**Background**

Builders of small handling, packing and assembly machines need a 200 W AC servo motor that fits the common 60 mm face. It has an absolute encoder and a shaft seal, and no brake. It often drives an oil-filled gearbox. We expect to sell 60,000 a year.

**Goals**

- 200 W: 0.64 N m at 3,000 rpm, 2.2 N m peak, 6,000 rpm maximum.
- Runs from our 200 V three-phase amplifier at 1.3 A rated and 4.6 A peak. The amplifier can weaken the field.
- Absolute position to 22 bits a turn, with turns counted on a battery when the supply is off.
- Rotor inertia at most 0.25 kg cm².
- Shaft loads of 245 N radial at the tip and 98 N axial, with 20,000 h of bearing life at 3,000 rpm.
- Factory cost at most €60.

**Constraints**

- Mounting: 60 mm square flange, pilot 50 h7 and 3 mm high, four M5 screws on a 70 mm circle, put in from behind.
- Shaft: plain, 14 h6 over 26 mm, tip 30 mm from the mounting face.
- At most 100 mm behind the mounting face, and 48 mm from the axis to the top of the capped connectors, which share one side. Mass at most 1.1 kg.
- Existing cable plugs. Power: four 1.2 mm pins in a row at 3.5 mm pitch, earth making first, two M2 screws 11 by 19.4 mm apart. Encoder: nine pins, three by three at 2.4 mm, two M2 screws 7.6 by 12.8 mm apart.
- IP65 with plugs fitted, except at the shaft, which is sealed against gearbox oil.
- Air up to 40 °C; winding at most 130 °C (IEC 60034-1, class B).

We wind, assemble and test motors, and have lathes, machining centres, grinders and presses. Regular suppliers offer extrusions, sheet metal, sand and die castings, forgings, sintered parts, gears, plastic and rubber mouldings, springs, plating, painting and circuit boards.

# The design

## What the shaft and the amplifier ask

The rated point is 0.64 N m × 314 rad/s = 201 W, which a rotor within the length limit can give without gears. The current is fixed, so the winding must give about 0.5 N m/A when warm.

The worst shaft load is 245 N at the tip, 40 mm ahead of the front bearing's centre. The bearing centres are 52.5 mm apart:

- front: 245 × 92.5 / 52.5 = 432 N
- rear: 245 × 40 / 52.5 = 187 N

## Main choices

| Question | Taken | Alternative | Why it loses |
|---|---|---|---|
| Rotor shape | 31.4 mm across, 24 mm long | 36 mm across, 18 mm long for the same torque | Inertia rises to about 0.28 kg cm², over the limit |
| Winding | 12 teeth, one coil on each, 10 poles | Coils spanning several teeth | Longer end turns add resistance at a fixed current, and are harder to wind by machine |
| Bearing that takes thrust | Rear | Front | The front one would bear about 500 N and last 20,000 h, with no margin; the encoder's gap would also depend on the whole housing's length |
| Housing | Three die castings | Extruded frame between two castings | The connector's seat and lead window would have to be milled on every frame |
| Encoder light | Reflected | Shone through the disc | Needs a lamp wired in on the disc's other side |
| Encoder cover | Moulded plastic with a steel cup | Die-cast | Needs machining and paint, and aluminium does not screen a steady magnetic field |

The cost aim decides the housing and the cover. At 60,000 a year the tools are shared widely, while each milling operation is paid for on every motor.

## Torque from 1.3 A

The stator is 56 mm outside with a 32.2 mm bore, which leaves an air gap of 0.4 mm. I estimate 0.156 mWb through each tooth. Over a 4.4 mm tooth and a 23.8 mm stack that is 1.5 T.

Each phase has four coils of 90 turns, so its flux linkage is 360 × 0.156 mWb × 0.966 = 0.054 Wb. At 1.3 A the torque is 1.5 × 5 × 0.054 × √2 × 1.3 = 0.75 N m. Magnets at 90 °C take 8% and drag about 0.04 N m, which leaves 0.65 N m. The margin is thin and rests on my estimate of the flux. That must be computed before release; if it falls short, the stack must grow.

At 6,000 rpm the same linkage gives about 209 V between lines, more than the supply. The amplifier must therefore weaken the field near top speed.

Ten loaf-shaped magnets are bonded on a ten-sided core. At 6,000 rpm each pulls outward with 0.0034 kg × 0.0139 m × 628² = 19 N, or 0.11 MPa on its bond. Glass tape binds them as well.

## Keeping the stator tight and insulated

The frame is shrunk over the stack. The fit is 0.075 mm at most and 0.043 mm at least. Aluminium outgrows steel by 56 × 9.8e-6 × 70 K = 0.038 mm, which leaves 0.005 mm at worst. Smoothing of the surfaces and creep could use that up, so a tight fit when warm isn't shown yet. The grip at 90 °C has to be worked out, and the fit changed if it is too weak.

Film liners stand 2.3 mm out of the stack, and moulded end rings back them. Epoxy fills the slots, carries heat to the frame and buries every live joint.

## Shaft, bearings and seal

A 6202 in front lasts (7,650 / 432)³ million turns, or 31,000 h. The 6201 behind also takes 98 N of thrust and 41 N of spring preload. Its equivalent load is 360 N and its life 37,000 h.

A plate clamps the rear outer ring with 1,200 N. The front bearing floats against a wave washer. The encoder's gap then depends only on the rear bracket, rear bearing, hub, disc, carrier and chip.

The shaft's highest bending stress is in the grinding relief at the front bearing's rear end, 14 mm across. The moment there is 245 × 45 − 432 × 5 = 8,865 N mm, and 32 × 8,865 / (π × 14³) = 33 MPa. The relief's 0.5 mm radius raises this about 2.5 times, to 82 MPa, reversed at each turn. That is low for C45, which bears about 280 MPa in reversed bending.

The seal runs on a land of 14.95 mm. The front bearing, 15 mm in bore, can slide over it when the rotor is put in from behind.

## Reading 22 bits from a small disc

One count is 0.31 seconds of arc. A disc that runs 0.003 mm off centre, with its track at a radius of 13.5 mm, already errs by 46 seconds. No fit between hub and disc reaches that, so the hub's spigot leaves 0.3 mm all round. The disc is centred on the turning shaft and then bonded. The remaining error is measured against a reference encoder and stored.

A ring magnet on the hub drives the turn counter. Its centre screw is stainless, because a magnetic head inside the ring would spoil the field.

## Materials and processes

| Pieces | Material | Process | What it asks of the shape |
|---|---|---|---|
| Front bracket, frame, rear bracket | Aluminium A380 | Die-cast; fits turned or bored | Draft, cored holes, 0.5 mm of stock on turned faces |
| Stator and rotor sheets | M270-35A, M400-50A | Stamped, bonded into packs | One outline each |
| Shaft | Steel C45 | Turned, hardened at the seal, ground | Centres at both ends, wheel reliefs |
| Bearing plate, shield | S355, DC01 | Stamped; shield drawn | Flat blank; rounded cup |
| Balance rings | Brass C260 | Stamped, bore reamed | Non-magnetic, thick enough to drill |
| Disc hub | Aluminium 6061-T6 | Turned | Diameters on one axis |
| End rings, sockets, cover | PBT-GF30 V0 | Injection moulded | Draft; a slide for the cover's saddle |
| Encoder carrier | PBT-GF30 | Injection moulded | All of it in one mould half |
| Pins | Brass C260, gold plated | Cold headed | Round, with a collar; the earth pin's is trimmed to a hexagon |
| Gaskets, caps | NBR, TPE | Moulded | Plain loop; cap that strips off its core |
| Connection ring, encoder board | FR4 | Etched | Flat |

Bearings, seal, O-rings, magnets, code disc, dowels, screws, film and wire are bought.

## Water, mounting screws and cables

Each housing joint has a 1 mm O-ring squeezed by 20 to 25%. Both sockets sit on 1.2 mm rubber cords in grooves 0.9 mm deep. The body's corners are cut back at R5.2, so an 8.5 mm M5 head passes along the housing with about 0.7 mm to spare. It does not pass the encoder connector's saddle, so that screw is brought in from the corner.

Three 0.5 mm² leads drop from the power socket through the frame's window, pass between two coils and end on the connection ring. They are soldered and potted, which saves a plug. The earth pin screws into bare metal of the frame and stands 0.5 mm ahead of the others. A six-wire harness with a loop of slack joins the encoder socket to its board.

## Assembly and service

1. Wind the stator, solder on the connection ring and shrink the frame over it. A key in the frame's window sets its angle.
2. Fit the earth pin and power socket, solder the leads and pot.
3. Build the rotor with its rear bearing, plate and rear bracket.
4. Fit the front bracket with its bearing. Carry the shaft between its centres into the stator, so the magnets stay off the bore.
5. Tighten four M3 tie screws from behind, then press in the seal.
6. Fit the hub, disc, carrier and board, calibrate, and close the cover.

Cover, board, carrier and hub come off with screws. A new board or disc needs recalibration. The potted stator cannot be repaired.

## Check against the brief

- **Rated and peak torque:** to be tested. I expect 0.65 N m at 1.3 A; the peak depends on saturation at 4.6 A.
- **6,000 rpm:** to be tested, with field weakening.
- **22 bits and turn count:** to be tested after calibration. The optical chip and turn counter aren't in the model yet and must be chosen first.
- **Inertia:** met, about 0.22 kg cm² of 0.25 allowed: 0.136 for core and magnets, 0.027 for balance rings, 0.06 for shaft, hub, disc and the bearings' inner rings.
- **Shaft loads and life:** met, 31,000 h front and 37,000 h rear for 20,000 h asked; 82 MPa at the shaft's notch, of about 280 MPa.
- **Length:** met, 87 mm of 100 mm. **Height:** met, 42.6 mm of 48 mm with caps.
- **Mass:** met, about 0.91 kg of 1.1 kg.
- **Mounting face, shaft and plugs:** met, as given: pilot 50 h7 by 3 mm, holes on 70 mm, shaft 14 h6 over 26 mm with its tip at 30 mm, plug screws 11 by 19.4 mm and 7.6 by 12.8 mm apart.
- **IP65 and shaft seal:** to be tested.
- **Winding temperature:** to be tested; I estimate up to 111 °C.
- **Cost:** not costed, so €60 isn't shown; quotes and a costed parts list are needed before release. Die castings, moulded parts, machine-wound coils and stock bearings serve it.

Three places are thin by choice. The front spigot keeps 0.9 mm under its O-ring groove. One of the power socket's blind holes leaves 0.9 mm to the frame's bore, so its M2 screws take only 0.15 N m; the earth pin's hole comes within about 0.5 mm of the stator's bore at one point. The cover keeps about 0.75 mm outside its O-ring, because the tie screws' heads stand close by.

design.py (build123d, millimetres) builds the pieces and their assembly, and ends with product, the parts list, where each made piece names the folder of its shop programs. Its other words: bodies: what moves as one, the first standing still; joins: how the copies of a body hold; joints: a tree, each at 0 in the pose drawn; flexible: thin and springy; cables: drawn only; order: each copy with the way it comes from, and how far; show: about six seconds of the product at work; stands: false if it is held, hung or bolted down; mounted: what a wall, door or bench holds; in_place: wound, tied or threaded where it sits; carries: the load of its use; yearly: how many are made in a year; spec: the ratings, loads, sizes and flows of such a product; drives: what moves each axis; tools: tool points with their payload; tolerances: datums, sizes and fits that matter, by piece. Part 1 of 2:

FILE: design.py
"""AC servo motor, 200 W, 60 mm flange, with oil seal and absolute encoder, without brake.

Pieces on the shaft's axis have Z along it, rearward from the mounting face, and Y toward the sockets.
Sockets, gaskets and caps have X along the shaft and Z up.
"""
import functools
import math

from build123d import *


# ---- Stations along the shaft
TIP = -30
PILOT_FACE = -3
FLANGE_BACK = 7
FRONT_SEAM = 17.2
REAR_SEAM = 55.5
BACK = 62
EAR_BACK = 66
LENGTH = 87

# ---- Mounting face: the 60 mm servo flange, pilot 50 h7, four M5 on a 70 circle, shaft 14 h6 x 30
SIZE, FLANGE_CORNER = 60, 3
PILOT_D = 50
MOUNT_CIRCLE, MOUNT_D, MOUNT_MOUTH = 70, 5.8, 6.4
SHAFT_D, SHAFT_USABLE = 14, 26
RECESS_D, RECESS_DEPTH = 38.5, 0.5

# ---- Body section: four flats, and corners relieved for the mounting screws
FLAT, RELIEF_R, FLAT_EDGE_R = 39.4, 5.2, 0.8
SCREW_OUT, SCREW_ASIDE = 26.5, 15.5

# ---- Screws: thread, core hole, clearance hole, lengths
M3, M3_CORE, M3_CLEAR = 3, 2.5, 3.4
M25, M25_CORE, M25_CLEAR = 2.5, 2.05, 2.9
M2, M2_CORE, M2_CLEAR = 2, 1.6, 2.2
TIE_LENGTH, TIE_THREAD, TAP_ROOM = 50, 6.5, 1.5
COVER_SCREW_LENGTH, PLATE_SCREW_LENGTH, HUB_SCREW_LENGTH, SET_SCREW_LENGTH = 10, 14, 8, 4
BOARD_SCREW_LENGTH, POWER_SCREW_LENGTH, SIGNAL_SCREW_LENGTH = 14, 4.5, 12

# ---- Die castings
STOCK = 0.5
LEAD_IN, CAST_R = 0.3, 0.6
FRONT_DRAFT, FRAME_DRAFT, REAR_DRAFT, CORE_DRAFT = 1.2, 0.6, 1.8, 3
FRONT_SPIGOT, REAR_SPIGOT, SPIGOT_PLAY, SPIGOT_WALL = 3.6, 2.5, 0.03, 1.6
CORD, GROOVE_DEPTH, GROOVE_WIDTH = 1, 0.75, 1.35  # O-rings and their grooves
RING_LEAD_IN, RING_LEAD_ANGLE = 1.2, 20  # the cone that squeezes the front O-ring; the other two are squeezed between faces
FRONT_O_RING, REAR_O_RING, COVER_O_RING = 53, 52, 49.5  # free bores: each is stretched 2 to 3 % on its seat
FRONT_HUB_D, FRONT_HUB_END, FRONT_FLOOR, RIB, RIB_TOP = 40, 14.5, 2.5, 2, 13
REAR_HUB_D, REAR_FACED_D, REAR_POCKET_D, REAR_FLOOR, SPOKE_W = 37, 48.4, 46.8, 65, 6
FRAME_REAR_BORE = 53  # leaves wall under the power socket's blind holes
DECK_D, DECK, DECK_PILOT_D, DECK_PILOT_END = 49.4, 69, 50.5, 64  # the rear bracket's raised back, whose foot centres the cover

# ---- Seal and bearings. With 245 N at the tip, 98 N of thrust and the preload, at 3,000 rpm (ISO 281):
# the 6202 (C 7.65 kN) bears 432 N for 31,000 h, the 6201 (C 6.8 kN) an equivalent 360 N for 37,000 h
SEAL_D, SEAL_SPRING_D, SEAL_SPRING_CORD = 35, 20.6, 2
SEAL_WIDTH, SEAL_LIP_AT, SEAL_FIT = 5, 1.7, 0.2
SEAL_LAND_D = 14.95  # within the 15 h11 that the seal asks (DIN 3760), and under the journal, so that the bearing slides over it
SEAL_FROM = PILOT_FACE + RECESS_DEPTH
FRONT_BEARING, FRONT_BEARING_AT = (15, 35, 11), 4.5  # 6202: bore, outside, width
REAR_BEARING, REAR_BEARING_AT = (12, 32, 10), 57.5  # 6201
JOURNAL_FIT, SEAT_FIT = 0.008, 0.01  # k5 and H6
WASHER_T, WASHER_ID, WASHER_OD, WASHER_WAVES, WASHER_FREE = 0.4, 29, 34.5, 3, 1.9  # 46 N/mm
WASHER_ROOM, WASHER_SET = 1, 0.2  # 41 N as fitted, 30 to 53 N over the tolerances
FRONT_PASSAGE, REAR_PASSAGE = 29, 27
PLATE_T, PLATE_BORE, PLATE_D, PLATE_LOBE, PLATE_NIP = 2.5, 28, 37, 8.5, 0.2  # the nip outlasts the bearing's -0.12 in width
PLATE_CIRCLE, PLATE_ANGLES, PLATE_HEAD_D, PLATE_SUNK = 39, (90, 210, 330), 5.6, 0.25  # the largest head, 5.88, stays under the deck
PLATE_SINK_D = PLATE_HEAD_D + 2 * PLATE_SUNK
FRONT_BEARING_END = FRONT_BEARING_AT + FRONT_BEARING[2]
REAR_BEARING_END = REAR_BEARING_AT + REAR_BEARING[2]

# ---- Stator: 12 slots, one coil a tooth. u runs out along a tooth, v across it
TEETH = 12
STATOR_D, STATOR_BORE, SHRINK_FIT = 56, 32.2, 0.075
SHEET, SHEETS, STACK_FROM = 0.35, 68, 21.2
TOOTH_W, TIP_BACK, YOKE_FACE, SLOT_FLOOR, SLOT_MOUTH = 4.4, 17.1, 24.6, 25.2, 2
PEG_AT, PEG_HOLE, PEG_FIT, PEG_LENGTH, PEGS = 25.2, 1.1, 0.06, 1.4, 4
RIM_NOTCH_D, RIM_NOTCH_AT = 2, 28.3  # the winding jig grips here
LINER_T, LINER_OVER = 0.25, 2.3  # liners and wedges stand out of the stack: 2.5 or more from wire to iron along every surface
BED_H, BED_R, NOSE_H, INSULATOR_D = 2.7, 0.6, 4.7, 52.2
CHEEK_T, CHEEK_W, CHEEK_H = 1.2, 6.6, 6.2
GATE_FLAT = 25.6  # from the axis: the gate's vestige of up to 0.5 stays inside the insulator's rim
WIRE_POST_D, WIRE_POST_H, KEY_POST_ANGLE = 1, 1.2, 270
KEY_TO, KEY_H, KEY_PLAY = 27.6, 1.2, 0.4  # the lug that clocks the stator in the frame's window
COIL_KNEE, COIL_BUILD = 23.5, 3.2  # leaves a lane of 1.25 for the winding needle
WIRE_D, TURNS, TAIL_U, TAIL_V = 0.375, 90, 22.8, 2.3
RING_OD, RING_ID, RING_T, TAIL_HOLE = 51.8, 34.4, 1, 1.2
LEAD_HOLE, LEAD_CIRCLE, LEAD_ANGLES = 1.1, 41.4, (150, 165, 180)
LEAD_BAY, LEAD_BAY_AT, LEAD_BAY_FLOOR = 4.4, 105, 19.8  # the leads pass the ring here, between two coils
RESIN_ID, RESIN_COVER, RESIN_OVER, RESIN_BACK_D = 32.3, 0.4, 2, 49
STACK = SHEET * SHEETS
STACK_TO = STACK_FROM + STACK
STACK_MIDDLE = STACK_FROM + STACK / 2
RING_AT = STACK_TO + CHEEK_H
RESIN_TO = RING_AT + RING_T + RESIN_OVER
TOOTH_PITCH = 360 / TEETH
CHEEK_MIDDLE = YOKE_FACE + CHEEK_T / 2
COIL_FROM, COIL_TO = TIP_BACK + 2 * LINER_T, YOKE_FACE - LINER_T
COIL_FORMER = (TOOTH_W + 2 * LINER_T, STACK + 2 * BED_H)

# ---- Rotor: 10 poles, 31.4 over the tape, air gap 0.4, inertia 0.22 kg cm2
POLES = 10
ROTOR_SHEET, ROTOR_SHEETS = 0.5, 48
CORE_BORE, CORE_FIT, CORE_FLAT, PIP_H = 16, 0.05, 12.6, 0.5
STACKING_D, STACKING_CIRCLE = 2, 20.6  # two holes, by which pins keep the sheets in line while they are bonded
MAGNET_W, MAGNET_T, MAGNET_CROWN, MAGNET_PLAY, TAPE_T = 7.2, 2.9, 8, 0.1, 0.2
BALANCE_D, BALANCE_T = 29, 2.5
COLLAR_D, NECK_D, TAIL_D, TAIL_END, TAIL_THREAD = 19, 15.8, 8, 71.3, 7.5
TAIL_FLAT, TAIL_FLAT_FROM, TAIL_CENTRE = 3.5, 68.6, 4.6  # the set screw's flat, and the mouth of the 60 degree centre
RELIEF_W = 1  # the grinding wheel's run-out at the journals and the tail
CENTRE_D, CENTRE_MOUTH, CENTRE_DEPTH = 2, 4, 4
DIMPLE_D, DIMPLE_AT, DIMPLE_DEPTH = 1.2, 3.5, 0.3
CORE = ROTOR_SHEET * ROTOR_SHEETS
CORE_FROM = STACK_MIDDLE - CORE / 2
CORE_TO = CORE_FROM + CORE

# ---- Encoder: reflective. Such a chip needs no lens or slit,
# and bears 0.4 off the tracks and 0.5 in its gap; dowels, board and soldering leave it 0.2 off at most
HUB_D, HUB_FLANGE_D, HUB_FLANGE_T, HUB_FIT = 15, 19, 1.3, 0.02
HUB_WEB, HUB_SEAT, HUB_POCKET, SET_SCREW_AT = 71.7, 72.7, 6.2, 70.2
DISC_D, DISC_BORE, DISC_T, DISC_AT, TRACK_R = 32, 12, 1, 73.3, 13.5
DISC_FLOAT = 0.3  # room all round the hub's spigot, in which the disc is centred by its tracks
SENSOR_GAP, SENSOR_T = 1.5, 0.9
COUNTER_D, COUNTER_BORE, COUNTER_T, COUNTER_SEAT = 10, 6, 3, 1.5  # the turn-count magnet stands out of its seat, with the sensor in the mouth of its bore
BOND, PLAY = 0.05, 0.2  # of a bonded seat, and of a moulded one
BOARD_D, BOARD_FLAT, BOARD_T = 47, 19.5, 1.6
POST_CIRCLE, POST_ANGLES, POST_D = 41, (30, 150, 270), 5
DOWEL_CIRCLE, DOWEL_ANGLES, DOWEL_POST_D = 42, (0, 180), 4.4
DOWEL_D, DOWEL_LENGTH, DOWEL_FIT, DOWEL_HOLE = 2, 14, 0.08, 2.1  # ISO 8745, with its grooved half in the bracket; the last is the board's hole
CARRIER_WALL = 1.5
SHIELD_D, SHIELD_T, SHIELD_DEPTH, SHIELD_R = 49.4, 0.5, 8, 2
SHIELD_NOTCH = (13, 5)  # the harness passes here
HEADER_W, HEADER_DEEP, HEADER_H, PLUG_OUT, WAYS, WAY_PITCH = 8, 4.3, 2.9, 2, 6, 1
HEADER_AT, PLUG_IN, PLUG_GRIP = (8.9, 12.2), 3, 0.04  # its mouth faces away from the sockets
HUB_END = DISC_AT + DISC_T + 0.2
BOARD_AT = DISC_AT + DISC_T + SENSOR_GAP + SENSOR_T
BOARD_TOP = BOARD_AT + BOARD_T

# ---- Cover
COVER_D, COVER_EDGE_R, COVER_SIZE = 54.7, 1.5, 59.4
PLASTIC_DRAFT, SLIGHT_DRAFT = 1, 0.6
COVER_WALL, COVER_BORE, COVER_SEAT = 2, DECK_PILOT_D + PLAY, 0.8
EAR_FROM, EAR_SLOPE = 9, 5
HEAD_ROOM_D, HEAD_ROOM_DEPTH = 6.6, 3
SADDLE_WALL, SADDLE_BOSS_D, SADDLE_PILOT, SADDLE_PILOT_DEPTH = 2.5, 4.6, 1.7, 7

# ---- Sockets: both flanges are 3 thick and end 33.5 over the axis
SOCKET_TOP, SOCKET_T = 33.5, 3
SOCKET_SEAT = SOCKET_TOP - SOCKET_T
GASKET, GASKET_GROOVE, GASKET_DEPTH = 1.2, 1.5, 0.9
INSERT_D, LOW_HEAD_D, LOW_HEAD_H = 3, 3, 0.6
INSERT_LENGTH = 3  # inserts and screw bushes are moulded in, with 1.3 of wall or more
PIN_FLOOR, PIN_COLLAR, PIN_TAIL = 1.6, 0.5, 1.8  # the pins are moulded in
POWER_AT, POWER_ASIDE, BASE_W, BASE_RIM, BASE_EDGE = 45.8, -5.6, 28.2, 1.1, 0.3
POWER_PLATE, POWER_FIX, POWER_LAND = (16.8, 25.2), (5.5, 9.7), (11, 19.4)
POWER_SHROUD, POWER_SHROUD_H, SHROUD_WALL = (7.6, 16), 5.6, 1
POWER_PITCH, POWER_PIN_D, POWER_PIN_H = 3.5, 1.2, 4.8
EARTH_HEX, EARTH_HEX_H, EARTH_AHEAD = 3, 1.2, 0.5  # the earth pin is a stud in the frame, and makes first
POCKET_SIDE, POCKET_R, GROOVE_WALL = (2.9, 2.8), 1.85, 0.8  # the six-sided pocket under the pins, and the wall between it and the gasket
WELL_ALONG, WELL_ACROSS, WELL_CORNER, WELL_DEPTH = (-1.8, 4.8), (-3.2, 6.9), 3.4, 9  # the frame's window, from the socket's middle
POWER_THREAD, EARTH_TAP, POWER_TAP_ROOM, EARTH_THREAD, RECESS_R = 2.7, 3.4, 0.6, 2.8, 0.5
POWER_GATE, GATE_POCKET_D, GATE_POCKET_DEPTH = (0, -10.9), 2.4, 0.8  # the socket's gate lies under it, outside the gasket, over a pocket in its seat
SIGNAL_AT, SIGNAL_ASIDE = 73.2, 8.6
SIGNAL_PLATE, SIGNAL_FIX, SIGNAL_LAND, SIGNAL_LAND_H = (22.4, 25), (3.8, 6.4), (19.4, 22.6), 0.5
SIGNAL_SHROUD, SIGNAL_ROOM, SIGNAL_SHROUD_H, SIGNAL_POST_D = (11, 15.4), (8, 7.6), 4.4, 5.8
SIGNAL_PITCH, SIGNAL_PIN_D, SIGNAL_TIP_D, SIGNAL_PIN_H = 2.4, 1, 0.7, 3.2
SIGNAL_SEAL, SIGNAL_SEAL_AT = (16.6, 21.4), 1.2
CAP_WALL, CAP_GRIP, CAP_PIP = 1, 0.2, 2.8

# ---- Leads: diameter and least bend radius, and where their slack lies
LEAD_D, LEAD_BEND, SIGNAL_LEAD_D, SIGNAL_BEND = 1.4, 4.2, 0.6, 1.8  # the phases are 0.5 mm2 in ETFE for 600 V
HARNESS_LOOP = [(7, 79.8), (2, 80.2), (-4, 80.2), (-4, 83.9), (15, 83.9), (21.5, 81)]  # up, station
TAIL_LEVEL = SOCKET_TOP - PIN_FLOOR - PIN_TAIL
LEAD_PLANE = RING_AT + RING_T + LEAD_D / 2 + 0.1
LEAD_DROPS = [(-8.1, 26.2, 47), (-6.1, 23.6, 49.4), (-5.3, 24.8, 50.4)]  # where U, V and W turn under the window: aside, up, station
LEAD_WAYS = [[(-5.9, 23.4)], [(-6, 20.7), (-15.9, 10.3)], [(-4, 20.5), (-11.9, 12.3), (-16.2, 7.5)]]  # their corners behind the ring

# ---- Label, and the shaft's wrap
LABEL, LABEL_AT, LABEL_R, LABEL_T = (28, 25), 32.3, 1, 0.2
WRAP_D, WRAP_FROM, WRAP_PAPER, WRAP_GRIP = 15.4, -5.5, 0.4, 0.2
FOLD_SKEW, LAP_AT, LAP_W = 12, 152, 40  # the paper's outer edge, and how far round it lifts, in degrees
WRAP_ROWS = [(-24, WRAP_D, WRAP_D, 0, 0), (-30, 19, 16, 1, 3), (-36, 25, 13, 1.2, 8),  # station, wide, high, aside, skew
             (-39.5, 27.5, 7.5, 0.8, 11), (-41.2, 28, 2, 0.3, FOLD_SKEW)]
BAND_AT, BAND_W, BAND_T, BAND_SKEW = -21.4, 1.8, 1.1, 2

UP = (Align.CENTER, Align.CENTER, Align.MIN)
DOWN = (Align.CENTER, Align.CENTER, Align.MAX)


# ---------------------------------------------------------------- places and common features
def tan(degrees):
    return math.tan(math.radians(degrees))


def turned(point, degrees):
    c, s = math.cos(math.radians(degrees)), math.sin(math.radians(degrees))
    return point[0] * c - point[1] * s, point[0] * s + point[1] * c


def on_circle(diameter, angles):
    return [turned((diameter / 2, 0), a) for a in angles]


def diagonal(fix, hand):
    return [(fix[0], hand * fix[1]), (-fix[0], -hand * fix[1])]


MOUNT_HOLES = on_circle(MOUNT_CIRCLE, range(45, 360, 90))
TIE_HOLES = [turned((SCREW_ASIDE, SCREW_OUT), a) for a in range(0, 360, 90)]
COVER_HOLES = [turned((-SCREW_ASIDE, SCREW_OUT), a) for a in range(0, 360, 90)]
PLATE_HOLES = on_circle(PLATE_CIRCLE, PLATE_ANGLES)
POST_HOLES = on_circle(POST_CIRCLE, POST_ANGLES)
DOWELS = on_circle(DOWEL_CIRCLE, DOWEL_ANGLES)
STACKING_HOLES = on_circle(STACKING_CIRCLE, (0, 180))
TOOTH_ANGLES = [90 - k * TOOTH_PITCH for k in range(TEETH)]
SLOT_ANGLES = [a + TOOTH_PITCH / 2 for a in TOOTH_ANGLES]
EARTH_PIN, *POWER_PINS = [(0, (k - 1.5) * POWER_PITCH) for k in range(4)]  # earth; U, V, W
LEAD_HOLES = on_circle(LEAD_CIRCLE, LEAD_ANGLES)
SIGNAL_PINS = [(i * SIGNAL_PITCH, j * SIGNAL_PITCH) for i in (1, 0, -1) for j in (-1, 0, 1)]
POWER_SCREWS, POWER_INSERTS = diagonal(POWER_FIX, 1), diagonal(POWER_FIX, -1)
SIGNAL_SCREWS, SIGNAL_INSERTS = diagonal(SIGNAL_FIX, -1), diagonal(SIGNAL_FIX, 1)
POWER_TAPS = [*[(*p, POWER_THREAD) for p in POWER_SCREWS], (*EARTH_PIN, EARTH_TAP)]  # place, and depth of thread
POWER_PLANE = Plane(origin=(POWER_ASIDE, SOCKET_SEAT, POWER_AT), x_dir=(0, 0, 1), z_dir=(0, 1, 0))
SIGNAL_PLANE = Plane(origin=(SIGNAL_ASIDE, SOCKET_SEAT, SIGNAL_AT), x_dir=(0, 0, 1), z_dir=(0, 1, 0))


def drafted(sketch, start, end, angle, plane=Plane.XY, nose=0):
    """A sketch extruded from start to end; it narrows by the angle, or widens if that is negative. nose rounds its end."""
    way = 1 if end > start else -1
    with BuildPart() as prism:
        extrude(plane.offset(start) * sketch, amount=abs(end - start), dir=plane.z_dir * way)
        sides = [f for f in prism.faces() if abs(f.normal_at().dot(plane.z_dir)) < 0.5]
        draft(sides, Plane(origin=plane.offset(start).origin, z_dir=plane.z_dir * way), angle)
        if nose:
            fillet(prism.faces().sort_by(Axis(plane.origin, plane.z_dir * way))[-1].edges(), nose)
    return prism.part


def pad(size, radius, at=(0, 0), grow=0):
    with BuildSketch() as outline:
        with Locations(at):
            RectangleRounded(size[0] + 2 * grow, size[1] + 2 * grow, radius + grow)
    return outline.sketch


def discs(diameter, places=((0, 0),)):
    with BuildSketch() as outline:
        with Locations(*places):
            Circle(diameter / 2)
    return outline.sketch


def revolved(profile):
    """A profile of (diameter, station) corners, revolved about the axis."""
    with BuildPart() as body:
        with BuildSketch(Plane.XZ):
            with BuildLine():
                Polyline([(d / 2, z) for d, z in profile], close=True)
            make_face()
        revolve(axis=Axis.Z)
    return body.part


def body_section(size=SIZE):
    with BuildSketch() as section:
        Rectangle(size, size)
        with GridLocations(FLAT + size / 2, FLAT + size / 2, 2, 2):
            RectangleRounded(size / 2, size / 2, RELIEF_R, mode=Mode.SUBTRACT)
        fillet([v for v in section.vertices() if max(abs(v.X), abs(v.Y)) > size / 2 - 0.01], FLAT_EDGE_R)
    return section.sketch


def round_edges(part, diameter, station):
    return [e for e in part.edges().filter_by(GeomType.CIRCLE) if abs(2 * e.radius - diameter) < 0.01 and abs(e.arc_center.Z - station) < 0.01]


def spigot(bore, face, length, groove=False):
    """Profile of a bracket's spigot from its shoulder to its tip, with its lead-in; an O-ring's groove lies past the frame's cone."""
    d, root, way = bore - SPIGOT_PLAY, bore - 2 * GROOVE_DEPTH, math.copysign(1, length)
    near, far = face + way * RING_LEAD_IN, face + way * (RING_LEAD_IN + GROOVE_WIDTH)
    slot = [(d, near), (root, near), (root, far), (d, far)] if groove else []
    return [(d, face), *slot, (d, face + length - way * LEAD_IN), (d - 2 * LEAD_IN, face + length)]


def mouth(bore, face, way):
    """Profile of a bore's lead-in chamfer; way points into the bore."""
    return [(bore + 2 * LEAD_IN, face), (bore, face + way * LEAD_IN)]


# ---------------------------------------------------------------- housing
CLEAR_D = 90  # outside every corner
WASHER_SEAT = FRONT_BEARING_AT - WASHER_ROOM
PILOT_PROFILE = [(PILOT_D - 1, PILOT_FACE), (PILOT_D, PILOT_FACE + 0.5), (PILOT_D, 0)]
SEAL_SEAT_PROFILE = [(RECESS_D, PILOT_FACE), (RECESS_D, SEAL_FROM), *mouth(SEAL_D, SEAL_FROM, 1),
                     (SEAL_D, SEAL_FROM + SEAL_WIDTH), (FRONT_PASSAGE, SEAL_FROM + SEAL_WIDTH)]
FRONT_SEAT_PROFILE = [*mouth(FRONT_BEARING[1] + SEAT_FIT, FRONT_HUB_END, -1), (FRONT_BEARING[1] + SEAT_FIT, WASHER_SEAT), (FRONT_PASSAGE, WASHER_SEAT)]
STATOR_SEAT_PROFILE = [(STATOR_D + 2 * RING_LEAD_IN * tan(RING_LEAD_ANGLE), FRONT_SEAM), (STATOR_D, FRONT_SEAM + RING_LEAD_IN), (STATOR_D, STACK_TO), (FRAME_REAR_BORE, STACK_TO)]
RING_SEAT_PROFILE = [(FRAME_REAR_BORE + 2 * GROOVE_WIDTH, REAR_SEAM), (FRAME_REAR_BORE + 2 * GROOVE_WIDTH, REAR_SEAM - GROOVE_DEPTH), (FRAME_REAR_BORE, REAR_SEAM - GROOVE_DEPTH)]
REAR_HUB_FACE = REAR_BEARING_AT + PLATE_NIP
REAR_SEAT_PROFILE = [*mouth(REAR_BEARING[1] + SEAT_FIT, REAR_HUB_FACE, 1), (REAR_BEARING[1] + SEAT_FIT, REAR_BEARING_END), (REAR_PASSAGE, REAR_BEARING_END)]
DECK_PROFILE = [(DECK_D - 2 * LEAD_IN, DECK), (DECK_D, DECK - LEAD_IN), (DECK_D, DECK_PILOT_END + 1.5), (DECK_PILOT_D, DECK_PILOT_END), (DECK_PILOT_D, BACK)]


@functools.cache
def front_room():
    """The ribbed pocket in the front bracket that takes the end turns."""
    tip = FRONT_SEAM + FRONT_SPIGOT + STOCK
    with BuildPart() as room:
        add(drafted(discs(STATOR_D - 2 * SPIGOT_WALL), tip, FRONT_FLOOR, CORE_DRAFT - 0.5))
        add(drafted(discs(FRONT_HUB_D), FRONT_HUB_END, 0, 0.5 - CORE_DRAFT), mode=Mode.SUBTRACT)
        with PolarLocations(0, 2, 45, 180):
            add(drafted(pad((SIZE, RIB), 0.5), RIB_TOP, 0, -CORE_DRAFT), mode=Mode.SUBTRACT)
        fillet([e for e in room.edges() if e.bounding_box().min.Z < FRONT_FLOOR + 0.01 and e.bounding_box().max.Z < RIB_TOP + 0.01], 1.2)
    return room.part


@functools.cache
def front_seal_core():
    return drafted(discs(SEAL_D - 0.6), PILOT_FACE - STOCK, SEAL_FROM + SEAL_WIDTH - STOCK, CORE_DRAFT, nose=CAST_R)


@functools.cache
def front_casting():
    with BuildPart() as casting:
        add(drafted(pad((SIZE, SIZE), FLANGE_CORNER), -STOCK, FLANGE_BACK, FRONT_DRAFT))
        add(drafted(body_section(), -STOCK, FRONT_SEAM + STOCK, FRONT_DRAFT))
        add(drafted(discs(PILOT_D + 2 * STOCK), -STOCK, PILOT_FACE - STOCK, CORE_DRAFT))
        add(drafted(discs(STATOR_D + 2 * STOCK), FRONT_SEAM + STOCK, FRONT_SEAM + FRONT_SPIGOT + STOCK, CORE_DRAFT))
        fillet(round_edges(casting.part, PILOT_D + 2 * STOCK, -STOCK) + round_edges(casting.part, STATOR_D + 2 * STOCK, FRONT_SEAM + STOCK), CAST_R)
        add(front_room(), mode=Mode.SUBTRACT)
        # cored for the seal, the bearing and the mounting holes
        add(front_seal_core(), mode=Mode.SUBTRACT)
        add(drafted(discs(FRONT_BEARING[1] - 0.6), FRONT_HUB_END, WASHER_SEAT + STOCK, CORE_DRAFT, nose=CAST_R), mode=Mode.SUBTRACT)
        add(drafted(discs(FRONT_PASSAGE - 2 * STOCK), WASHER_SEAT + STOCK, SEAL_FROM + SEAL_WIDTH - STOCK, 2 * CORE_DRAFT), mode=Mode.SUBTRACT)
        with Locations(*MOUNT_HOLES):
            add(drafted(discs(MOUNT_D - 0.6), FLANGE_BACK, -STOCK, CORE_DRAFT), mode=Mode.SUBTRACT)
    return casting.part


def make_front_bracket():
    tip = FRONT_SEAM + FRONT_SPIGOT
    with BuildPart() as bracket:
        add(front_casting())
        add(revolved([(0, PILOT_FACE - 1), (0, PILOT_FACE), *PILOT_PROFILE, (CLEAR_D, 0), (CLEAR_D, PILOT_FACE - 1)]), mode=Mode.SUBTRACT)
        add(revolved([(CLEAR_D, FRONT_SEAM), *spigot(STATOR_D, FRONT_SEAM, FRONT_SPIGOT, groove=True), (0, tip), (0, tip + 1), (CLEAR_D, tip + 1)]), mode=Mode.SUBTRACT)
        add(revolved([(0, PILOT_FACE), *SEAL_SEAT_PROFILE, *FRONT_SEAT_PROFILE[::-1], (0, FRONT_HUB_END)]), mode=Mode.SUBTRACT)
        with Locations(*MOUNT_HOLES):
            add(revolved([(0, 0), (MOUNT_MOUTH, 0), (MOUNT_D, (MOUNT_MOUTH - MOUNT_D) / 2), (MOUNT_D, FLANGE_BACK), (0, FLANGE_BACK)]), mode=Mode.SUBTRACT)
        with Locations(Plane.XY.offset(FRONT_SEAM)), Locations(*TIE_HOLES):
            Cylinder(M3 / 2, TIE_THREAD, align=DOWN, mode=Mode.SUBTRACT)
            Cylinder(M3_CORE / 2, TIE_THREAD + TAP_ROOM, align=DOWN, mode=Mode.SUBTRACT)
    return bracket.part


@functools.cache
def frame_cores():
    """The bore as cast: the front core and the rear core, which meet at the stack's shoulder."""
    return (drafted(discs(STATOR_D - 0.5), FRONT_SEAM - STOCK, STACK_TO - STOCK, 1.2),
            drafted(discs(FRAME_REAR_BORE - 0.5), REAR_SEAM + STOCK, STACK_TO - STOCK, 2))


def lead_window():
    """The way down for the phase leads. It breaks through the stack's shoulder, where it takes the stator's key."""
    (front, rear), (near, far) = WELL_ALONG, WELL_ACROSS
    with BuildSketch() as window:
        Polygon((front, near), (rear, near), (rear, far - WELL_CORNER), (rear - WELL_CORNER, far), (front, far), align=None)
        fillet(window.vertices(), 1)
    return drafted(window.sketch, 0, -WELL_DEPTH, CORE_DRAFT, POWER_PLANE)


@functools.cache
def socket_well():
    """The recess that takes the power socket, the window under it for the leads, and a pocket for the vestige of the socket's gate."""
    with BuildPart() as well:
        add(drafted(pad(POWER_PLATE, 1, grow=0.25), SOCKET_T, 0, CORE_DRAFT, POWER_PLANE, nose=RECESS_R))
        add(lead_window())
        add(drafted(discs(GATE_POCKET_D, [POWER_GATE]), 0, -GATE_POCKET_DEPTH, CORE_DRAFT, POWER_PLANE, nose=LEAD_IN))
    return well.part


@functools.cache
def frame_casting():
    parting, base_from = REAR_SEAM + STOCK, POWER_AT - POWER_PLATE[0] / 2 - BASE_RIM - 0.2
    with BuildSketch() as base:
        with Locations((-FLAT / 2, SOCKET_TOP)):
            Rectangle(BASE_W, 6, align=(Align.MIN, Align.MAX))
    with BuildPart() as plinth:
        extrude(Plane.XY.offset(parting) * base.sketch, amount=base_from - parting)
        draft(plinth.faces().filter_by(Axis.X), Plane(origin=(0, 0, parting), z_dir=(0, 0, -1)), FRAME_DRAFT)
        chamfer(plinth.faces().sort_by(Axis.Y)[-1].edges().sort_by(Axis.Z)[:3], BASE_EDGE)
    with BuildPart() as casting:
        add(drafted(body_section(), parting, FRONT_SEAM - STOCK, FRAME_DRAFT))
        add(plinth.part)
        fillet([e for e in casting.edges() if abs(e.center().Y - SIZE / 2) < 0.3 and abs(e.center().X) < BASE_W - FLAT / 2 + 0.1
                and base_from - 0.01 < e.center().Z < parting - 1], CAST_R)
        add(list(frame_cores()), mode=Mode.SUBTRACT)
        add(socket_well(), mode=Mode.SUBTRACT)
    return casting.part


def make_frame():
    with BuildPart() as frame:
        add(frame_casting())
        split(bisect_by=Plane.XY.offset(FRONT_SEAM), keep=Keep.TOP)
        split(bisect_by=Plane.XY.offset(REAR_SEAM), keep=Keep.BOTTOM)
        add(revolved([(0, FRONT_SEAM), *STATOR_SEAT_PROFILE, *RING_SEAT_PROFILE[::-1], (0, REAR_SEAM)]), mode=Mode.SUBTRACT)
        with Locations(Plane.XY.offset(REAR_SEAM)), Locations(*TIE_HOLES):
            Hole(M3_CLEAR / 2)
        for x, y, thread in POWER_TAPS:
            with Locations(POWER_PLANE), Locations((x, y)):
                Cylinder(M2 / 2, thread, align=DOWN, mode=Mode.SUBTRACT)
                Cylinder(M2_CORE / 2, thread + POWER_TAP_ROOM, align=DOWN, mode=Mode.SUBTRACT)
    return frame.part


@functools.cache
def rear_room():
    """The recess in the rear bracket for the bearing plate, and three pockets round the hub, between the spokes that its screws pass."""
    tip, face = REAR_SEAM - REAR_SPIGOT - STOCK, REAR_HUB_FACE - STOCK
    with BuildSketch() as pockets:
        Circle(REAR_POCKET_D / 2)
        Circle(REAR_HUB_D / 2, mode=Mode.SUBTRACT)
        with PolarLocations(REAR_POCKET_D / 2, len(PLATE_ANGLES), PLATE_ANGLES[0]):
            Rectangle(REAR_HUB_D / 2, SPOKE_W, mode=Mode.SUBTRACT)
        fillet(pockets.vertices(), 1.5)
    with BuildPart() as room:
        add(drafted(discs(FRAME_REAR_BORE - 2 * SPIGOT_WALL), tip, face, CORE_DRAFT, nose=CAST_R))
        for pocket in pockets.faces():
            add(drafted(pocket, face, REAR_FLOOR, CORE_DRAFT, nose=0.8))
    return room.part


@functools.cache
def rear_bearing_core():
    return drafted(discs(REAR_BEARING[1] - 0.6), REAR_HUB_FACE - STOCK, REAR_BEARING_END - STOCK, CORE_DRAFT, nose=CAST_R)


@functools.cache
def rear_casting():
    parting = REAR_SEAM - STOCK
    with BuildPart() as casting:
        add(drafted(body_section(), parting, BACK + STOCK, REAR_DRAFT))
        add(drafted(discs(DECK_PILOT_D + 2 * STOCK), BACK + STOCK, DECK + STOCK, CORE_DRAFT))
        add(drafted(discs(FRAME_REAR_BORE + 2 * STOCK), parting, parting - REAR_SPIGOT, CORE_DRAFT))
        fillet(round_edges(casting.part, DECK_PILOT_D + 2 * STOCK, BACK + STOCK) + round_edges(casting.part, FRAME_REAR_BORE + 2 * STOCK, parting), CAST_R)
        add(rear_room(), mode=Mode.SUBTRACT)
        add(rear_bearing_core(), mode=Mode.SUBTRACT)
        add(drafted(discs(REAR_PASSAGE - 2 * STOCK), DECK + STOCK, REAR_BEARING_END - STOCK, 2 * CORE_DRAFT), mode=Mode.SUBTRACT)
    return casting.part


def make_rear_bracket():
    tip = REAR_SEAM - REAR_SPIGOT
    with BuildPart() as bracket:
        add(rear_casting())
        add(revolved([(0, DECK + 1), (0, DECK), *DECK_PROFILE, (CLEAR_D, BACK), (CLEAR_D, DECK + 1)]), mode=Mode.SUBTRACT)
        add(revolved([(CLEAR_D, REAR_SEAM), *spigot(FRAME_REAR_BORE, REAR_SEAM, -REAR_SPIGOT), (0, tip), (0, tip - 1), (CLEAR_D, tip - 1)]), mode=Mode.SUBTRACT)
        hub_face = [(0, tip), (REAR_FACED_D, tip), (REAR_FACED_D, REAR_HUB_FACE)]
        add(revolved([*hub_face, *REAR_SEAT_PROFILE, (REAR_PASSAGE, DECK), (0, DECK)]), mode=Mode.SUBTRACT)
        with Locations(Plane.XY.offset(DECK)):
            with Locations(*TIE_HOLES):
                Hole(M3_CLEAR / 2)
            with Locations(*COVER_HOLES):
                Hole(M3 / 2)
            with Locations(*POST_HOLES):
                Hole(M2 / 2)
            with Locations(*DOWELS):
                Hole(DOWEL_D / 2)
            with Locations(*PLATE_HOLES):
                CounterSinkHole(M25_CLEAR / 2, PLATE_SINK_D / 2, counter_sink_angle=90)
    return bracket.part


def make_bearing_plate():
    """It bears on the outer ring alone; its three screws are drawn to 0.2 N m, 1,200 N in all."""
    with BuildPart() as plate:
        with BuildSketch() as outline:
            Circle(PLATE_D / 2)
            add(discs(PLATE_LOBE, PLATE_HOLES))
            fillet([v for v in outline.vertices() if abs(math.hypot(v.X, v.Y) - PLATE_D / 2) < 0.01 and abs(v.Y) > 0.01], 2)
            Circle(PLATE_BORE / 2, mode=Mode.SUBTRACT)
        extrude(amount=PLATE_T)
        with Locations(*PLATE_HOLES):
            Hole(M25 / 2)
    return plate.part


def make_label():
    with BuildPart() as label:
        extrude(pad(LABEL, LABEL_R), amount=LABEL_T)
    return label.part


# ---------------------------------------------------------------- stator
def slot_corners(inset=0.0, mouth_from=RESIN_ID / 2):
    """The corners of the slot that is centred on +X, from one side of its mouth round to the other."""
    half = math.radians(TOOTH_PITCH / 2)
    tip, yoke, floor, gap = TIP_BACK + inset, YOKE_FACE - inset, SLOT_FLOOR - inset, SLOT_MOUTH / 2 - inset
    side = [(mouth_from, -gap), ((tip - gap * math.sin(half)) / math.cos(half), -gap),
            *[turned((u, TOOTH_W / 2 + inset), -TOOTH_PITCH / 2) for u in (tip, yoke)],
            (floor, (floor * math.cos(half) - yoke) / math.sin(half))]
    return [*side, *[(x, -y) for x, y in side[::-1]]]


def slot_outline():
    """The slot with its mouth, as (x, y, corner radius)."""
    return [(x, y, 2 * LINER_T * (abs(y) != SLOT_MOUTH / 2)) for x, y in slot_corners(mouth_from=STATOR_BORE / 2 - 1)]


def slot_section(inset=0.0, mouth_from=STATOR_BORE / 2 - 1):
    with BuildSketch() as slot:
        Polygon(*slot_corners(inset, mouth_from), align=None)
        fillet([v for v in slot.vertices() if abs(abs(v.Y) - SLOT_MOUTH / 2 + inset) > 0.01], 2 * LINER_T - inset)
    return slot.sketch


@functools.cache
def stator_sheet():
    with BuildSketch() as sheet:
        Circle((STATOR_D + SHRINK_FIT) / 2)
        Circle(STATOR_BORE / 2, mode=Mode.SUBTRACT)
        with PolarLocations(0, TEETH, TOOTH_PITCH / 2):
            add(slot_section(), mode=Mode.SUBTRACT)
        with PolarLocations(PEG_AT, TEETH):
            Circle(PEG_HOLE / 2, mode=Mode.SUBTRACT)
        with PolarLocations(RIM_NOTCH_AT, TEETH):
            Circle(RIM_NOTCH_D / 2, mode=Mode.SUBTRACT)
    return sheet.sketch


def make_stator_lamination():
    with BuildPart() as lamination:
        extrude(stator_sheet(), amount=SHEET)
    return lamination.part


@functools.cache
def make_slot_liner():
    """Its two lips are folded round the tooth tips into the mouth, and leave 1.5 for the needle."""
    with BuildPart() as liner:
        with BuildSketch():
            add(slot_section(mouth_from=RESIN_ID / 2))
            add(slot_section(LINER_T), mode=Mode.SUBTRACT)
        extrude(amount=STACK / 2 + LINER_OVER, both=True)
    return liner.part


def wedge_edge(u):
    """A line across the slot's mouth, u from the axis along either tooth."""
    side = turned((u, TOOTH_W / 2 + 2 * LINER_T), -TOOTH_PITCH / 2)
    return [side, (u / math.cos(math.radians(TOOTH_PITCH / 2)), 0), (side[0], -side[1])]


@functools.cache
def make_slot_wedge():
    """A creased strip that is pushed in after winding, between the coils and the liner's lips."""
    with BuildPart() as wedge:
        with BuildSketch():
            Polygon(*wedge_edge(COIL_FROM), *wedge_edge(COIL_FROM - LINER_T)[::-1], align=None)
        extrude(amount=STACK / 2 + LINER_OVER, both=True)
    return wedge.part


def gate_flat():
    """A flat across the back of one tooth, on which the insulator is gated."""
    return drafted(pad((2 * CHEEK_W, 4), 0.5, (0, -GATE_FLAT - 2)), 0, CHEEK_H + WIRE_POST_H, -SLIGHT_DRAFT)


@functools.cache
def make_insulator():
    """The ring on one end of the stack. Each tooth has a rounded bed for the wire between a nose and a cheek; bed, nose and rim back the liners' ends."""
    with BuildSketch() as nose:
        with Locations((TIP_BACK, 0)):
            Rectangle(3, 2 * TOOTH_W, align=(Align.MAX, Align.CENTER))
        Circle(RESIN_ID / 2, mode=Mode.SUBTRACT)
        with PolarLocations(0, 2, -TOOTH_PITCH / 2, 2 * TOOTH_PITCH):
            Rectangle(STATOR_D, SLOT_MOUTH, mode=Mode.SUBTRACT)
    with BuildSketch() as cheek:
        with Locations((CHEEK_MIDDLE, 0)):
            Rectangle(CHEEK_T, CHEEK_W)
    with BuildPart() as tooth:
        with Locations((TIP_BACK - 0.3, 0)):
            Box(YOKE_FACE - TIP_BACK + 0.6, TOOTH_W, BED_H, align=(Align.MIN, Align.CENTER, Align.MIN))
        fillet(tooth.edges().filter_by(Axis.X).group_by(Axis.Z)[-1], BED_R)
        add(drafted(nose.sketch, 0, NOSE_H, SLIGHT_DRAFT))
        add(drafted(cheek.sketch, BED_H, CHEEK_H, PLASTIC_DRAFT))
    with BuildPart() as insulator:
        with BuildSketch():
            Circle(INSULATOR_D / 2)
            Polygon(*[turned(p, a) for a in SLOT_ANGLES[::-1] for p in slot_corners()[4:6]], align=None, mode=Mode.SUBTRACT)
        extrude(amount=BED_H)
        with PolarLocations(0, TEETH):
            add(tooth.part)
        add(gate_flat(), mode=Mode.SUBTRACT)
        with PolarLocations(PEG_AT, PEGS, TOOTH_PITCH):
            add(revolved([(0, 0), (PEG_HOLE + PEG_FIT, 0), (PEG_HOLE + PEG_FIT, LEAD_IN - PEG_LENGTH), (PEG_HOLE - LEAD_IN, -PEG_LENGTH), (0, -PEG_LENGTH)]))
    return insulator.part


@functools.cache
def make_terminal_insulator():
    """The rear ring. The winder ties each wire end to a post; the posts then locate the connection ring, and an odd one clocks it."""
    posts = [turned((CHEEK_MIDDLE, side * TAIL_V), a) for a in TOOTH_ANGLES for side in (1, -1)] + on_circle(2 * CHEEK_MIDDLE, [KEY_POST_ANGLE])
    with BuildPart() as insulator:
        add(make_insulator())
        with Locations(*posts):
            add(drafted(discs(WIRE_POST_D), CHEEK_H, CHEEK_H + WIRE_POST_H, PLASTIC_DRAFT))
        add(gate_flat(), mode=Mode.SUBTRACT)
        with BuildSketch():  # the key
            Circle(KEY_TO)
            Circle(INSULATOR_D / 2 - 0.4, mode=Mode.SUBTRACT)
            with Locations((POWER_ASIDE + sum(WELL_ACROSS) / 2, 0)):
                Rectangle(WELL_ACROSS[1] - WELL_ACROSS[0] - 2 * KEY_PLAY, SIZE, align=(Align.CENTER, Align.MIN), mode=Mode.INTERSECT)
        extrude(amount=KEY_H)
    return insulator.part


@functools.cache
def coil_envelope():
    outside = pad(COIL_FORMER, BED_R, grow=COIL_BUILD)
    with BuildPart() as envelope:
        extrude(Plane.YZ.offset(COIL_KNEE) * outside, amount=COIL_TO - COIL_KNEE)
        add(drafted(outside, COIL_KNEE, COIL_FROM, TOOTH_PITCH / 2, Plane.YZ))
        fillet(envelope.faces().sort_by(Axis.X)[-1].edges(), 0.6)
        with Locations(*[(TAIL_U - (TAIL_HOLE - WIRE_D) / 2, side * TAIL_V, COIL_FORMER[1] / 2 + 1) for side in (-1, 1)]):
            Cylinder(WIRE_D / 2, CHEEK_H - BED_H - 1 + RING_T, align=UP)
    return envelope.part


def make_coil():
    """The winding on one tooth; its two ends are lifted from their posts into the connection ring's open slots."""
    with BuildPart() as coil:
        add(coil_envelope())
        extrude(Plane.YZ * pad(COIL_FORMER, BED_R), amount=STATOR_D / 2, mode=Mode.SUBTRACT)
    return coil.part


@functools.cache
def ring_outline():
    """An open slot for each wire end and its post; two are joined to a bay for the leads, and two for the odd post."""
    def bay(floor, width, angle):
        return Rot(0, 0, angle) * pad((RING_OD / 4, width), 0.5, (floor + RING_OD / 8, 0))

    with BuildSketch() as outline:
        Circle(RING_OD / 2)
        Circle(RING_ID / 2, mode=Mode.SUBTRACT)
        with PolarLocations(0, TEETH), Locations(*[(TAIL_U + 3, side * TAIL_V) for side in (-1, 1)]):
            SlotCenterToCenter(6, TAIL_HOLE, mode=Mode.SUBTRACT)
        add([bay(LEAD_BAY_FLOOR, LEAD_BAY, LEAD_BAY_AT), bay(TAIL_U + 0.8, 1.8 * LEAD_BAY, LEAD_BAY_AT),
             bay(YOKE_FACE - 0.2, 2 * TAIL_V, KEY_POST_ANGLE)], mode=Mode.SUBTRACT)
    return outline.sketch


def make_connection_ring():
    with BuildPart() as ring:
        with BuildSketch():
            add(ring_outline())
            add(discs(LEAD_HOLE, LEAD_HOLES), mode=Mode.SUBTRACT)
        extrude(amount=RING_T)
    return ring.part


def lead_line(corners, radius):
    """A lead's centre line through corners (aside, up, station), as its straights and bends in order."""
    points, edges = [Vector(c) for c in corners], []
    last = points[0]
    for before, corner, after in zip(points, points[1:], points[2:]):
        come, go = (corner - before).normalized(), (after - corner).normalized()
        reach = radius * tan(come.get_angle(go) / 2)
        edges += [Edge.make_line(last, corner - come * reach), Edge.make_tangent_arc(corner - come * reach, come, corner + go * reach)]
        last = corner + go * reach
    return [*edges, Edge.make_line(last, points[-1])]


def power_lead(phase):
    """From a pin's tail down through the window, between two coils, and round the back of the connection ring to its hole."""
    tail = Vector(POWER_ASIDE + POWER_PINS[phase][1], TAIL_LEVEL, POWER_AT + POWER_PIN_D / 2)
    return lead_line([tail, LEAD_DROPS[phase], *[(*p, LEAD_PLANE) for p in (*LEAD_WAYS[phase], LEAD_HOLES[phase])]], LEAD_BEND)


def signal_lead(way, pin):
    """From the plug, in a loop behind the board, through the shield's notch to a pin's tail."""
    x = HEADER_AT[0] + (way - (WAYS - 1) / 2) * WAY_PITCH
    station, aside = SIGNAL_AT + SIGNAL_PINS[pin][0], SIGNAL_ASIDE + SIGNAL_PINS[pin][1]
    plug = (x, HEADER_AT[1] - PLUG_OUT, BOARD_TOP + HEADER_H / 2)
    return lead_line([plug, *[(x, *p) for p in HARNESS_LOOP], (aside, TAIL_LEVEL - 2 * SIGNAL_BEND, station), (aside, TAIL_LEVEL, station)], SIGNAL_BEND)


def make_resin():
    """Epoxy, cast under vacuum in the frame round a mandrel. It fills the slots, buries the coils, the connection ring, the leads
    and the pins' tails, carries their heat to the frame, and locks the earth pin."""
    # It also runs round the vestige on the rear insulator's gate flat; that room is drawn empty
    nose, cheek, rim = STACK_FROM - NOSE_H - RESIN_COVER, STACK_FROM - CHEEK_H - RESIN_COVER, RING_AT + RING_T + RESIN_COVER
    outside = SLOT_FLOOR + YOKE_FACE + CHEEK_T
    with BuildSketch() as slot:  # inside its liner, on both sides of the wedge
        add(slot_section(LINER_T))
        Polygon(*wedge_edge(COIL_FROM), *wedge_edge(COIL_FROM - LINER_T)[::-1], align=None, mode=Mode.SUBTRACT)
        Rectangle(STATOR_D, 2 * TOOTH_W - 3, mode=Mode.INTERSECT)
    with BuildPart() as core:
        Cylinder((STATOR_D + SHRINK_FIT) / 2, STACK)
        Cylinder(INSULATOR_D / 2, STACK + 2 * LINER_OVER)
        with BuildSketch():
            with PolarLocations(0, TEETH, TOOTH_PITCH / 2):
                add(slot.sketch)
        extrude(amount=STACK, both=True, mode=Mode.SUBTRACT)
    with BuildPart() as resin:
        add(revolved([(RESIN_ID, nose), (FRONT_BEARING[1] + 1, nose), (2 * COIL_KNEE - 1, cheek), (outside, cheek), (outside, STACK_TO),
                      (FRAME_REAR_BORE, STACK_TO), (FRAME_REAR_BORE, rim), (RESIN_BACK_D, rim), (RESIN_BACK_D, RESIN_TO), (RESIN_ID, RESIN_TO)]))
        add([lead_window(), POWER_PLANE * power_pocket()])
        with Locations((0, 0, STACK_MIDDLE)):
            add(core.part, mode=Mode.SUBTRACT)
            with PolarLocations(0, TEETH):
                add(coil_envelope(), mode=Mode.SUBTRACT)
        add([Pos(0, 0, STACK_FROM) * Rot(180, 0, 0) * make_insulator(), Pos(0, 0, STACK_TO) * make_terminal_insulator()], mode=Mode.SUBTRACT)
        extrude(Plane.XY.offset(RING_AT) * ring_outline(), amount=RING_T, mode=Mode.SUBTRACT)
        with Locations(POWER_PLANE):
            add([*pin_set(make_power_pin(), POWER_PINS), Pos(*EARTH_PIN) * make_earth_pin()], mode=Mode.SUBTRACT)
        for phase in range(len(POWER_PINS)):
            line = power_lead(phase)
            with BuildSketch(Plane(origin=line[0] @ 0, z_dir=line[0] % 0)):
                Circle(LEAD_D / 2)
            sweep(path=Wire(line), mode=Mode.SUBTRACT)
    return resin.part

# ---------------------------------------------------------------- rotor
def shaft_profile(stock=0.0):
    """(diameter, station) from the tip to the tail; stock lies on the ground diameters."""
    end, land, tail = SHAFT_D + stock, SEAL_LAND_D + stock, TAIL_D - HUB_FIT + stock
    front, rear = FRONT_BEARING[0] + JOURNAL_FIT + stock, REAR_BEARING[0] + JOURNAL_FIT + stock
    core, step, collar = CORE_BORE + CORE_FIT, TIP + SHAFT_USABLE, CORE_FROM - BALANCE_T
    core_end, rear_end = CORE_TO + BALANCE_T, REAR_BEARING_END - LEAD_IN
    return [(SHAFT_D - 1, TIP), (end, TIP + 0.5 + stock / 2), (end, step), (land, step + 1.2), (land, WASHER_SEAT),
            (front, FRONT_BEARING_AT), (front, FRONT_BEARING_END),
            (COLLAR_D, FRONT_BEARING_END), (COLLAR_D, collar), (core, collar), (core, core_end), (NECK_D, core_end + 1), (NECK_D, REAR_BEARING_AT),
            (rear, REAR_BEARING_AT), (rear, rear_end - LEAD_IN - stock / 2), (REAR_BEARING[0] - 2 * LEAD_IN, rear_end),
            (tail, rear_end), (tail, TAIL_END - LEAD_IN - stock / 2), (TAIL_D - 2 * LEAD_IN, TAIL_END)]


RELIEFS = [(FRONT_BEARING[0] + JOURNAL_FIT, FRONT_BEARING_END - RELIEF_W / 2), (REAR_BEARING[0] + JOURNAL_FIT, REAR_BEARING_AT + RELIEF_W / 2),
           (TAIL_D - HUB_FIT, REAR_BEARING_END - LEAD_IN + RELIEF_W / 2)]


def make_shaft():
    # The straight knurl under the core is drawn plain
    cone = (CENTRE_MOUTH - CENTRE_D) / 2 / tan(30)
    with BuildPart() as shaft:
        add(revolved([(0, TIP), *shaft_profile(), (0, TAIL_END)]))
        add(revolved([(0, TIP), (CENTRE_MOUTH, TIP), (CENTRE_D, TIP + cone), (CENTRE_D, TIP + CENTRE_DEPTH), (0, TIP + CENTRE_DEPTH + 0.6)]), mode=Mode.SUBTRACT)
        for d, station in RELIEFS:
            with Locations((0, 0, station)):
                Torus(d / 2, RELIEF_W / 2, mode=Mode.SUBTRACT)
        with Locations((0, 0, TAIL_END)):  # tapped for the hub screw
            Cylinder(M3 / 2, TAIL_THREAD, align=DOWN, mode=Mode.SUBTRACT)
            Cylinder(M3_CORE / 2, TAIL_THREAD + TAP_ROOM, align=DOWN, mode=Mode.SUBTRACT)
            Cone(0, TAIL_CENTRE / 2, TAIL_CENTRE / 2 / tan(30), align=DOWN, mode=Mode.SUBTRACT)
        with Locations((0, TAIL_FLAT, TAIL_FLAT_FROM)):
            Box(TAIL_D, TAIL_D, TAIL_D, align=(Align.CENTER, Align.MIN, Align.MIN), mode=Mode.SUBTRACT)
        with Locations((0, DIMPLE_AT, TIP)):
            Cylinder(DIMPLE_D / 2, DIMPLE_DEPTH, align=UP, mode=Mode.SUBTRACT)
    return shaft.part


def rotor_outline():
    """Ten flats, with a pip at each corner that locates the magnets."""
    v = (MAGNET_W + MAGNET_PLAY) / 2
    flat = [(CORE_FLAT + PIP_H, -v), (CORE_FLAT, -v), (CORE_FLAT, v), (CORE_FLAT + PIP_H, v)]
    return [turned(p, k * 360 / POLES) for k in range(POLES) for p in flat]


def make_rotor_lamination():
    with BuildPart() as lamination:
        with BuildSketch():
            Polygon(*rotor_outline(), align=None)
            Circle(CORE_BORE / 2, mode=Mode.SUBTRACT)
            add(discs(STACKING_D, STACKING_HOLES), mode=Mode.SUBTRACT)
        extrude(amount=ROTOR_SHEET)
    return lamination.part


def make_magnet():
    """Loaf shaped, for low cogging."""
    with BuildPart() as magnet:
        with BuildSketch():
            with Locations((MAGNET_T - MAGNET_CROWN, 0)):
                Circle(MAGNET_CROWN)
            Rectangle(2 * MAGNET_T, MAGNET_W, align=(Align.MIN, Align.CENTER), mode=Mode.INTERSECT)
        extrude(amount=CORE)
    return magnet.part


def make_rotor_tape():
    with BuildSketch() as crowns:
        RegularPolygon(CORE_FLAT + MAGNET_T - MAGNET_CROWN, POLES)
        offset(amount=MAGNET_CROWN)
    with BuildPart() as tape:
        with BuildSketch():
            offset(crowns.sketch, amount=TAPE_T)
            add(crowns.sketch, mode=Mode.SUBTRACT)
        extrude(amount=CORE)
    return tape.part


def make_balance_ring():
    with BuildPart() as ring:
        Cylinder(BALANCE_D / 2, BALANCE_T, align=UP)
        Hole(CORE_BORE / 2)
    return ring.part


# ---------------------------------------------------------------- encoder
HUB_OUTSIDE = [(HUB_D - 2 * LEAD_IN, REAR_BEARING_END), (HUB_D, REAR_BEARING_END + LEAD_IN), (HUB_D, DISC_AT - HUB_FLANGE_T), (HUB_FLANGE_D, DISC_AT - HUB_FLANGE_T),
               (HUB_FLANGE_D, DISC_AT), (DISC_BORE - 2 * DISC_FLOAT, DISC_AT), (DISC_BORE - 2 * DISC_FLOAT, HUB_END)]
HUB_BORE = [*mouth(TAIL_D, REAR_BEARING_END, 1), (TAIL_D, HUB_WEB), (M3_CLEAR, HUB_WEB)]
HUB_RECESS = [(COUNTER_D + BOND, HUB_END), (COUNTER_D + BOND, HUB_END - COUNTER_SEAT), (HUB_POCKET, HUB_END - COUNTER_SEAT)]


def make_disc_hub():
    with BuildPart() as hub:
        add(revolved([*HUB_OUTSIDE, *HUB_RECESS, (HUB_POCKET, HUB_SEAT), (M3_CLEAR, HUB_SEAT), *HUB_BORE[::-1]]))
        with Locations(Plane(origin=(0, 0, SET_SCREW_AT), z_dir=(0, 1, 0))):
            Cylinder(M25 / 2, HUB_D, align=UP, mode=Mode.SUBTRACT)
    return hub.part


def board_outline(inset=0.0):
    with BuildSketch() as outline:
        Circle(BOARD_D / 2 - inset)
        with Locations((0, BOARD_FLAT - inset)):
            Rectangle(BOARD_D, BOARD_D, align=(Align.CENTER, Align.MIN), mode=Mode.SUBTRACT)
        if inset:
            fillet(outline.vertices().group_by(Axis.Y)[-1], inset)
    return outline.sketch


def make_encoder_board():
    with BuildPart() as board:
        with BuildSketch():
            add(board_outline())
            add(discs(M2_CLEAR, POST_HOLES), mode=Mode.SUBTRACT)
            add(discs(DOWEL_HOLE, DOWELS), mode=Mode.SUBTRACT)
        extrude(amount=BOARD_T)
    return board.part


def make_encoder_carrier():
    """A ring that spaces the board and keeps dust and stray light from the disc, over which it passes."""
    with BuildPart() as carrier:
        add(drafted(board_outline(), DECK, BOARD_AT, SLIGHT_DRAFT))
        add(drafted(board_outline(CARRIER_WALL), BOARD_AT, DECK, SLIGHT_DRAFT), mode=Mode.SUBTRACT)
        for places, post in ((POST_HOLES, POST_D), (DOWELS, DOWEL_POST_D)):
            with Locations(*places):
                add(drafted(discs(post), DECK, BOARD_AT, SLIGHT_DRAFT))
                add(drafted(discs(M2_CLEAR), DECK, BOARD_AT, -SLIGHT_DRAFT), mode=Mode.SUBTRACT)
    return carrier.part


def shield_form(inset=0.0, depth=SHIELD_DEPTH):
    """The cup's outside, or with an inset its inside; it opens toward +Z."""
    with BuildPart() as form:
        with Locations((0, 0, inset)):
            Cylinder(SHIELD_D / 2 - inset, depth - inset, align=UP)
        fillet(form.edges().sort_by(Axis.Z)[0], SHIELD_R - inset)
    return form.part


def make_shield():
    with BuildPart() as shield:
        add(shield_form())
        add(shield_form(SHIELD_T), mode=Mode.SUBTRACT)
        with Locations((-HEADER_AT[0], 0, SHIELD_DEPTH)):
            Box(SHIELD_NOTCH[0], SHIELD_D, SHIELD_NOTCH[1], align=(Align.CENTER, Align.MIN, Align.MAX), mode=Mode.SUBTRACT)
    return shield.part


@functools.cache
def cover_room():
    with BuildPart() as room:
        add(drafted(discs(COVER_BORE), BACK, LENGTH - COVER_WALL, PLASTIC_DRAFT))
        fillet(room.faces().sort_by(Axis.Z)[-1].edges(), 1)
        with Locations((0, 0, BACK)):  # seat of the O-ring
            Cylinder(DECK_PILOT_D / 2 + GROOVE_WIDTH, COVER_SEAT, align=UP)
    return room.part


@functools.cache
def head_room():
    """Room under the saddle for the head of the upper tie screw, open toward the flat."""
    with BuildSketch() as notch:
        with Locations(TIE_HOLES[0]):
            Circle(HEAD_ROOM_D / 2)
            with Locations((-HEAD_ROOM_D / 2, 0)):
                Rectangle(10, 6, align=(Align.MIN, Align.MIN))
            with Locations((0, -HEAD_ROOM_D / 2)):
                Rectangle(10 - HEAD_ROOM_D / 2, HEAD_ROOM_D / 2, align=(Align.MIN, Align.MIN))
    return drafted(notch.sketch, BACK, BACK + HEAD_ROOM_DEPTH, PLASTIC_DRAFT)


@functools.cache
def saddle_well():
    """The hollow of the saddle under the encoder socket, with the pilot holes in its two bosses."""
    front, rear = BACK + HEAD_ROOM_DEPTH + SADDLE_WALL - SIGNAL_AT, SIGNAL_PLATE[0] / 2 - SADDLE_WALL
    with BuildSketch() as hollow:
        add(pad((rear - front, SIGNAL_PLATE[1] - 2 * SADDLE_WALL - 0.6), 1.5, ((rear + front) / 2, 0)))
        for x, y in SIGNAL_SCREWS:
            with Locations((x, y + math.copysign(3, y))):
                SlotCenterToCenter(6, SADDLE_BOSS_D, rotation=90, mode=Mode.SUBTRACT)
    with BuildPart() as well:
        add(drafted(hollow.sketch, 0, -15, PLASTIC_DRAFT, SIGNAL_PLANE))
        with Locations(SIGNAL_PLANE), Locations(*SIGNAL_SCREWS):
            Cylinder(SADDLE_PILOT / 2, SADDLE_PILOT_DEPTH, align=DOWN)
    return well.part
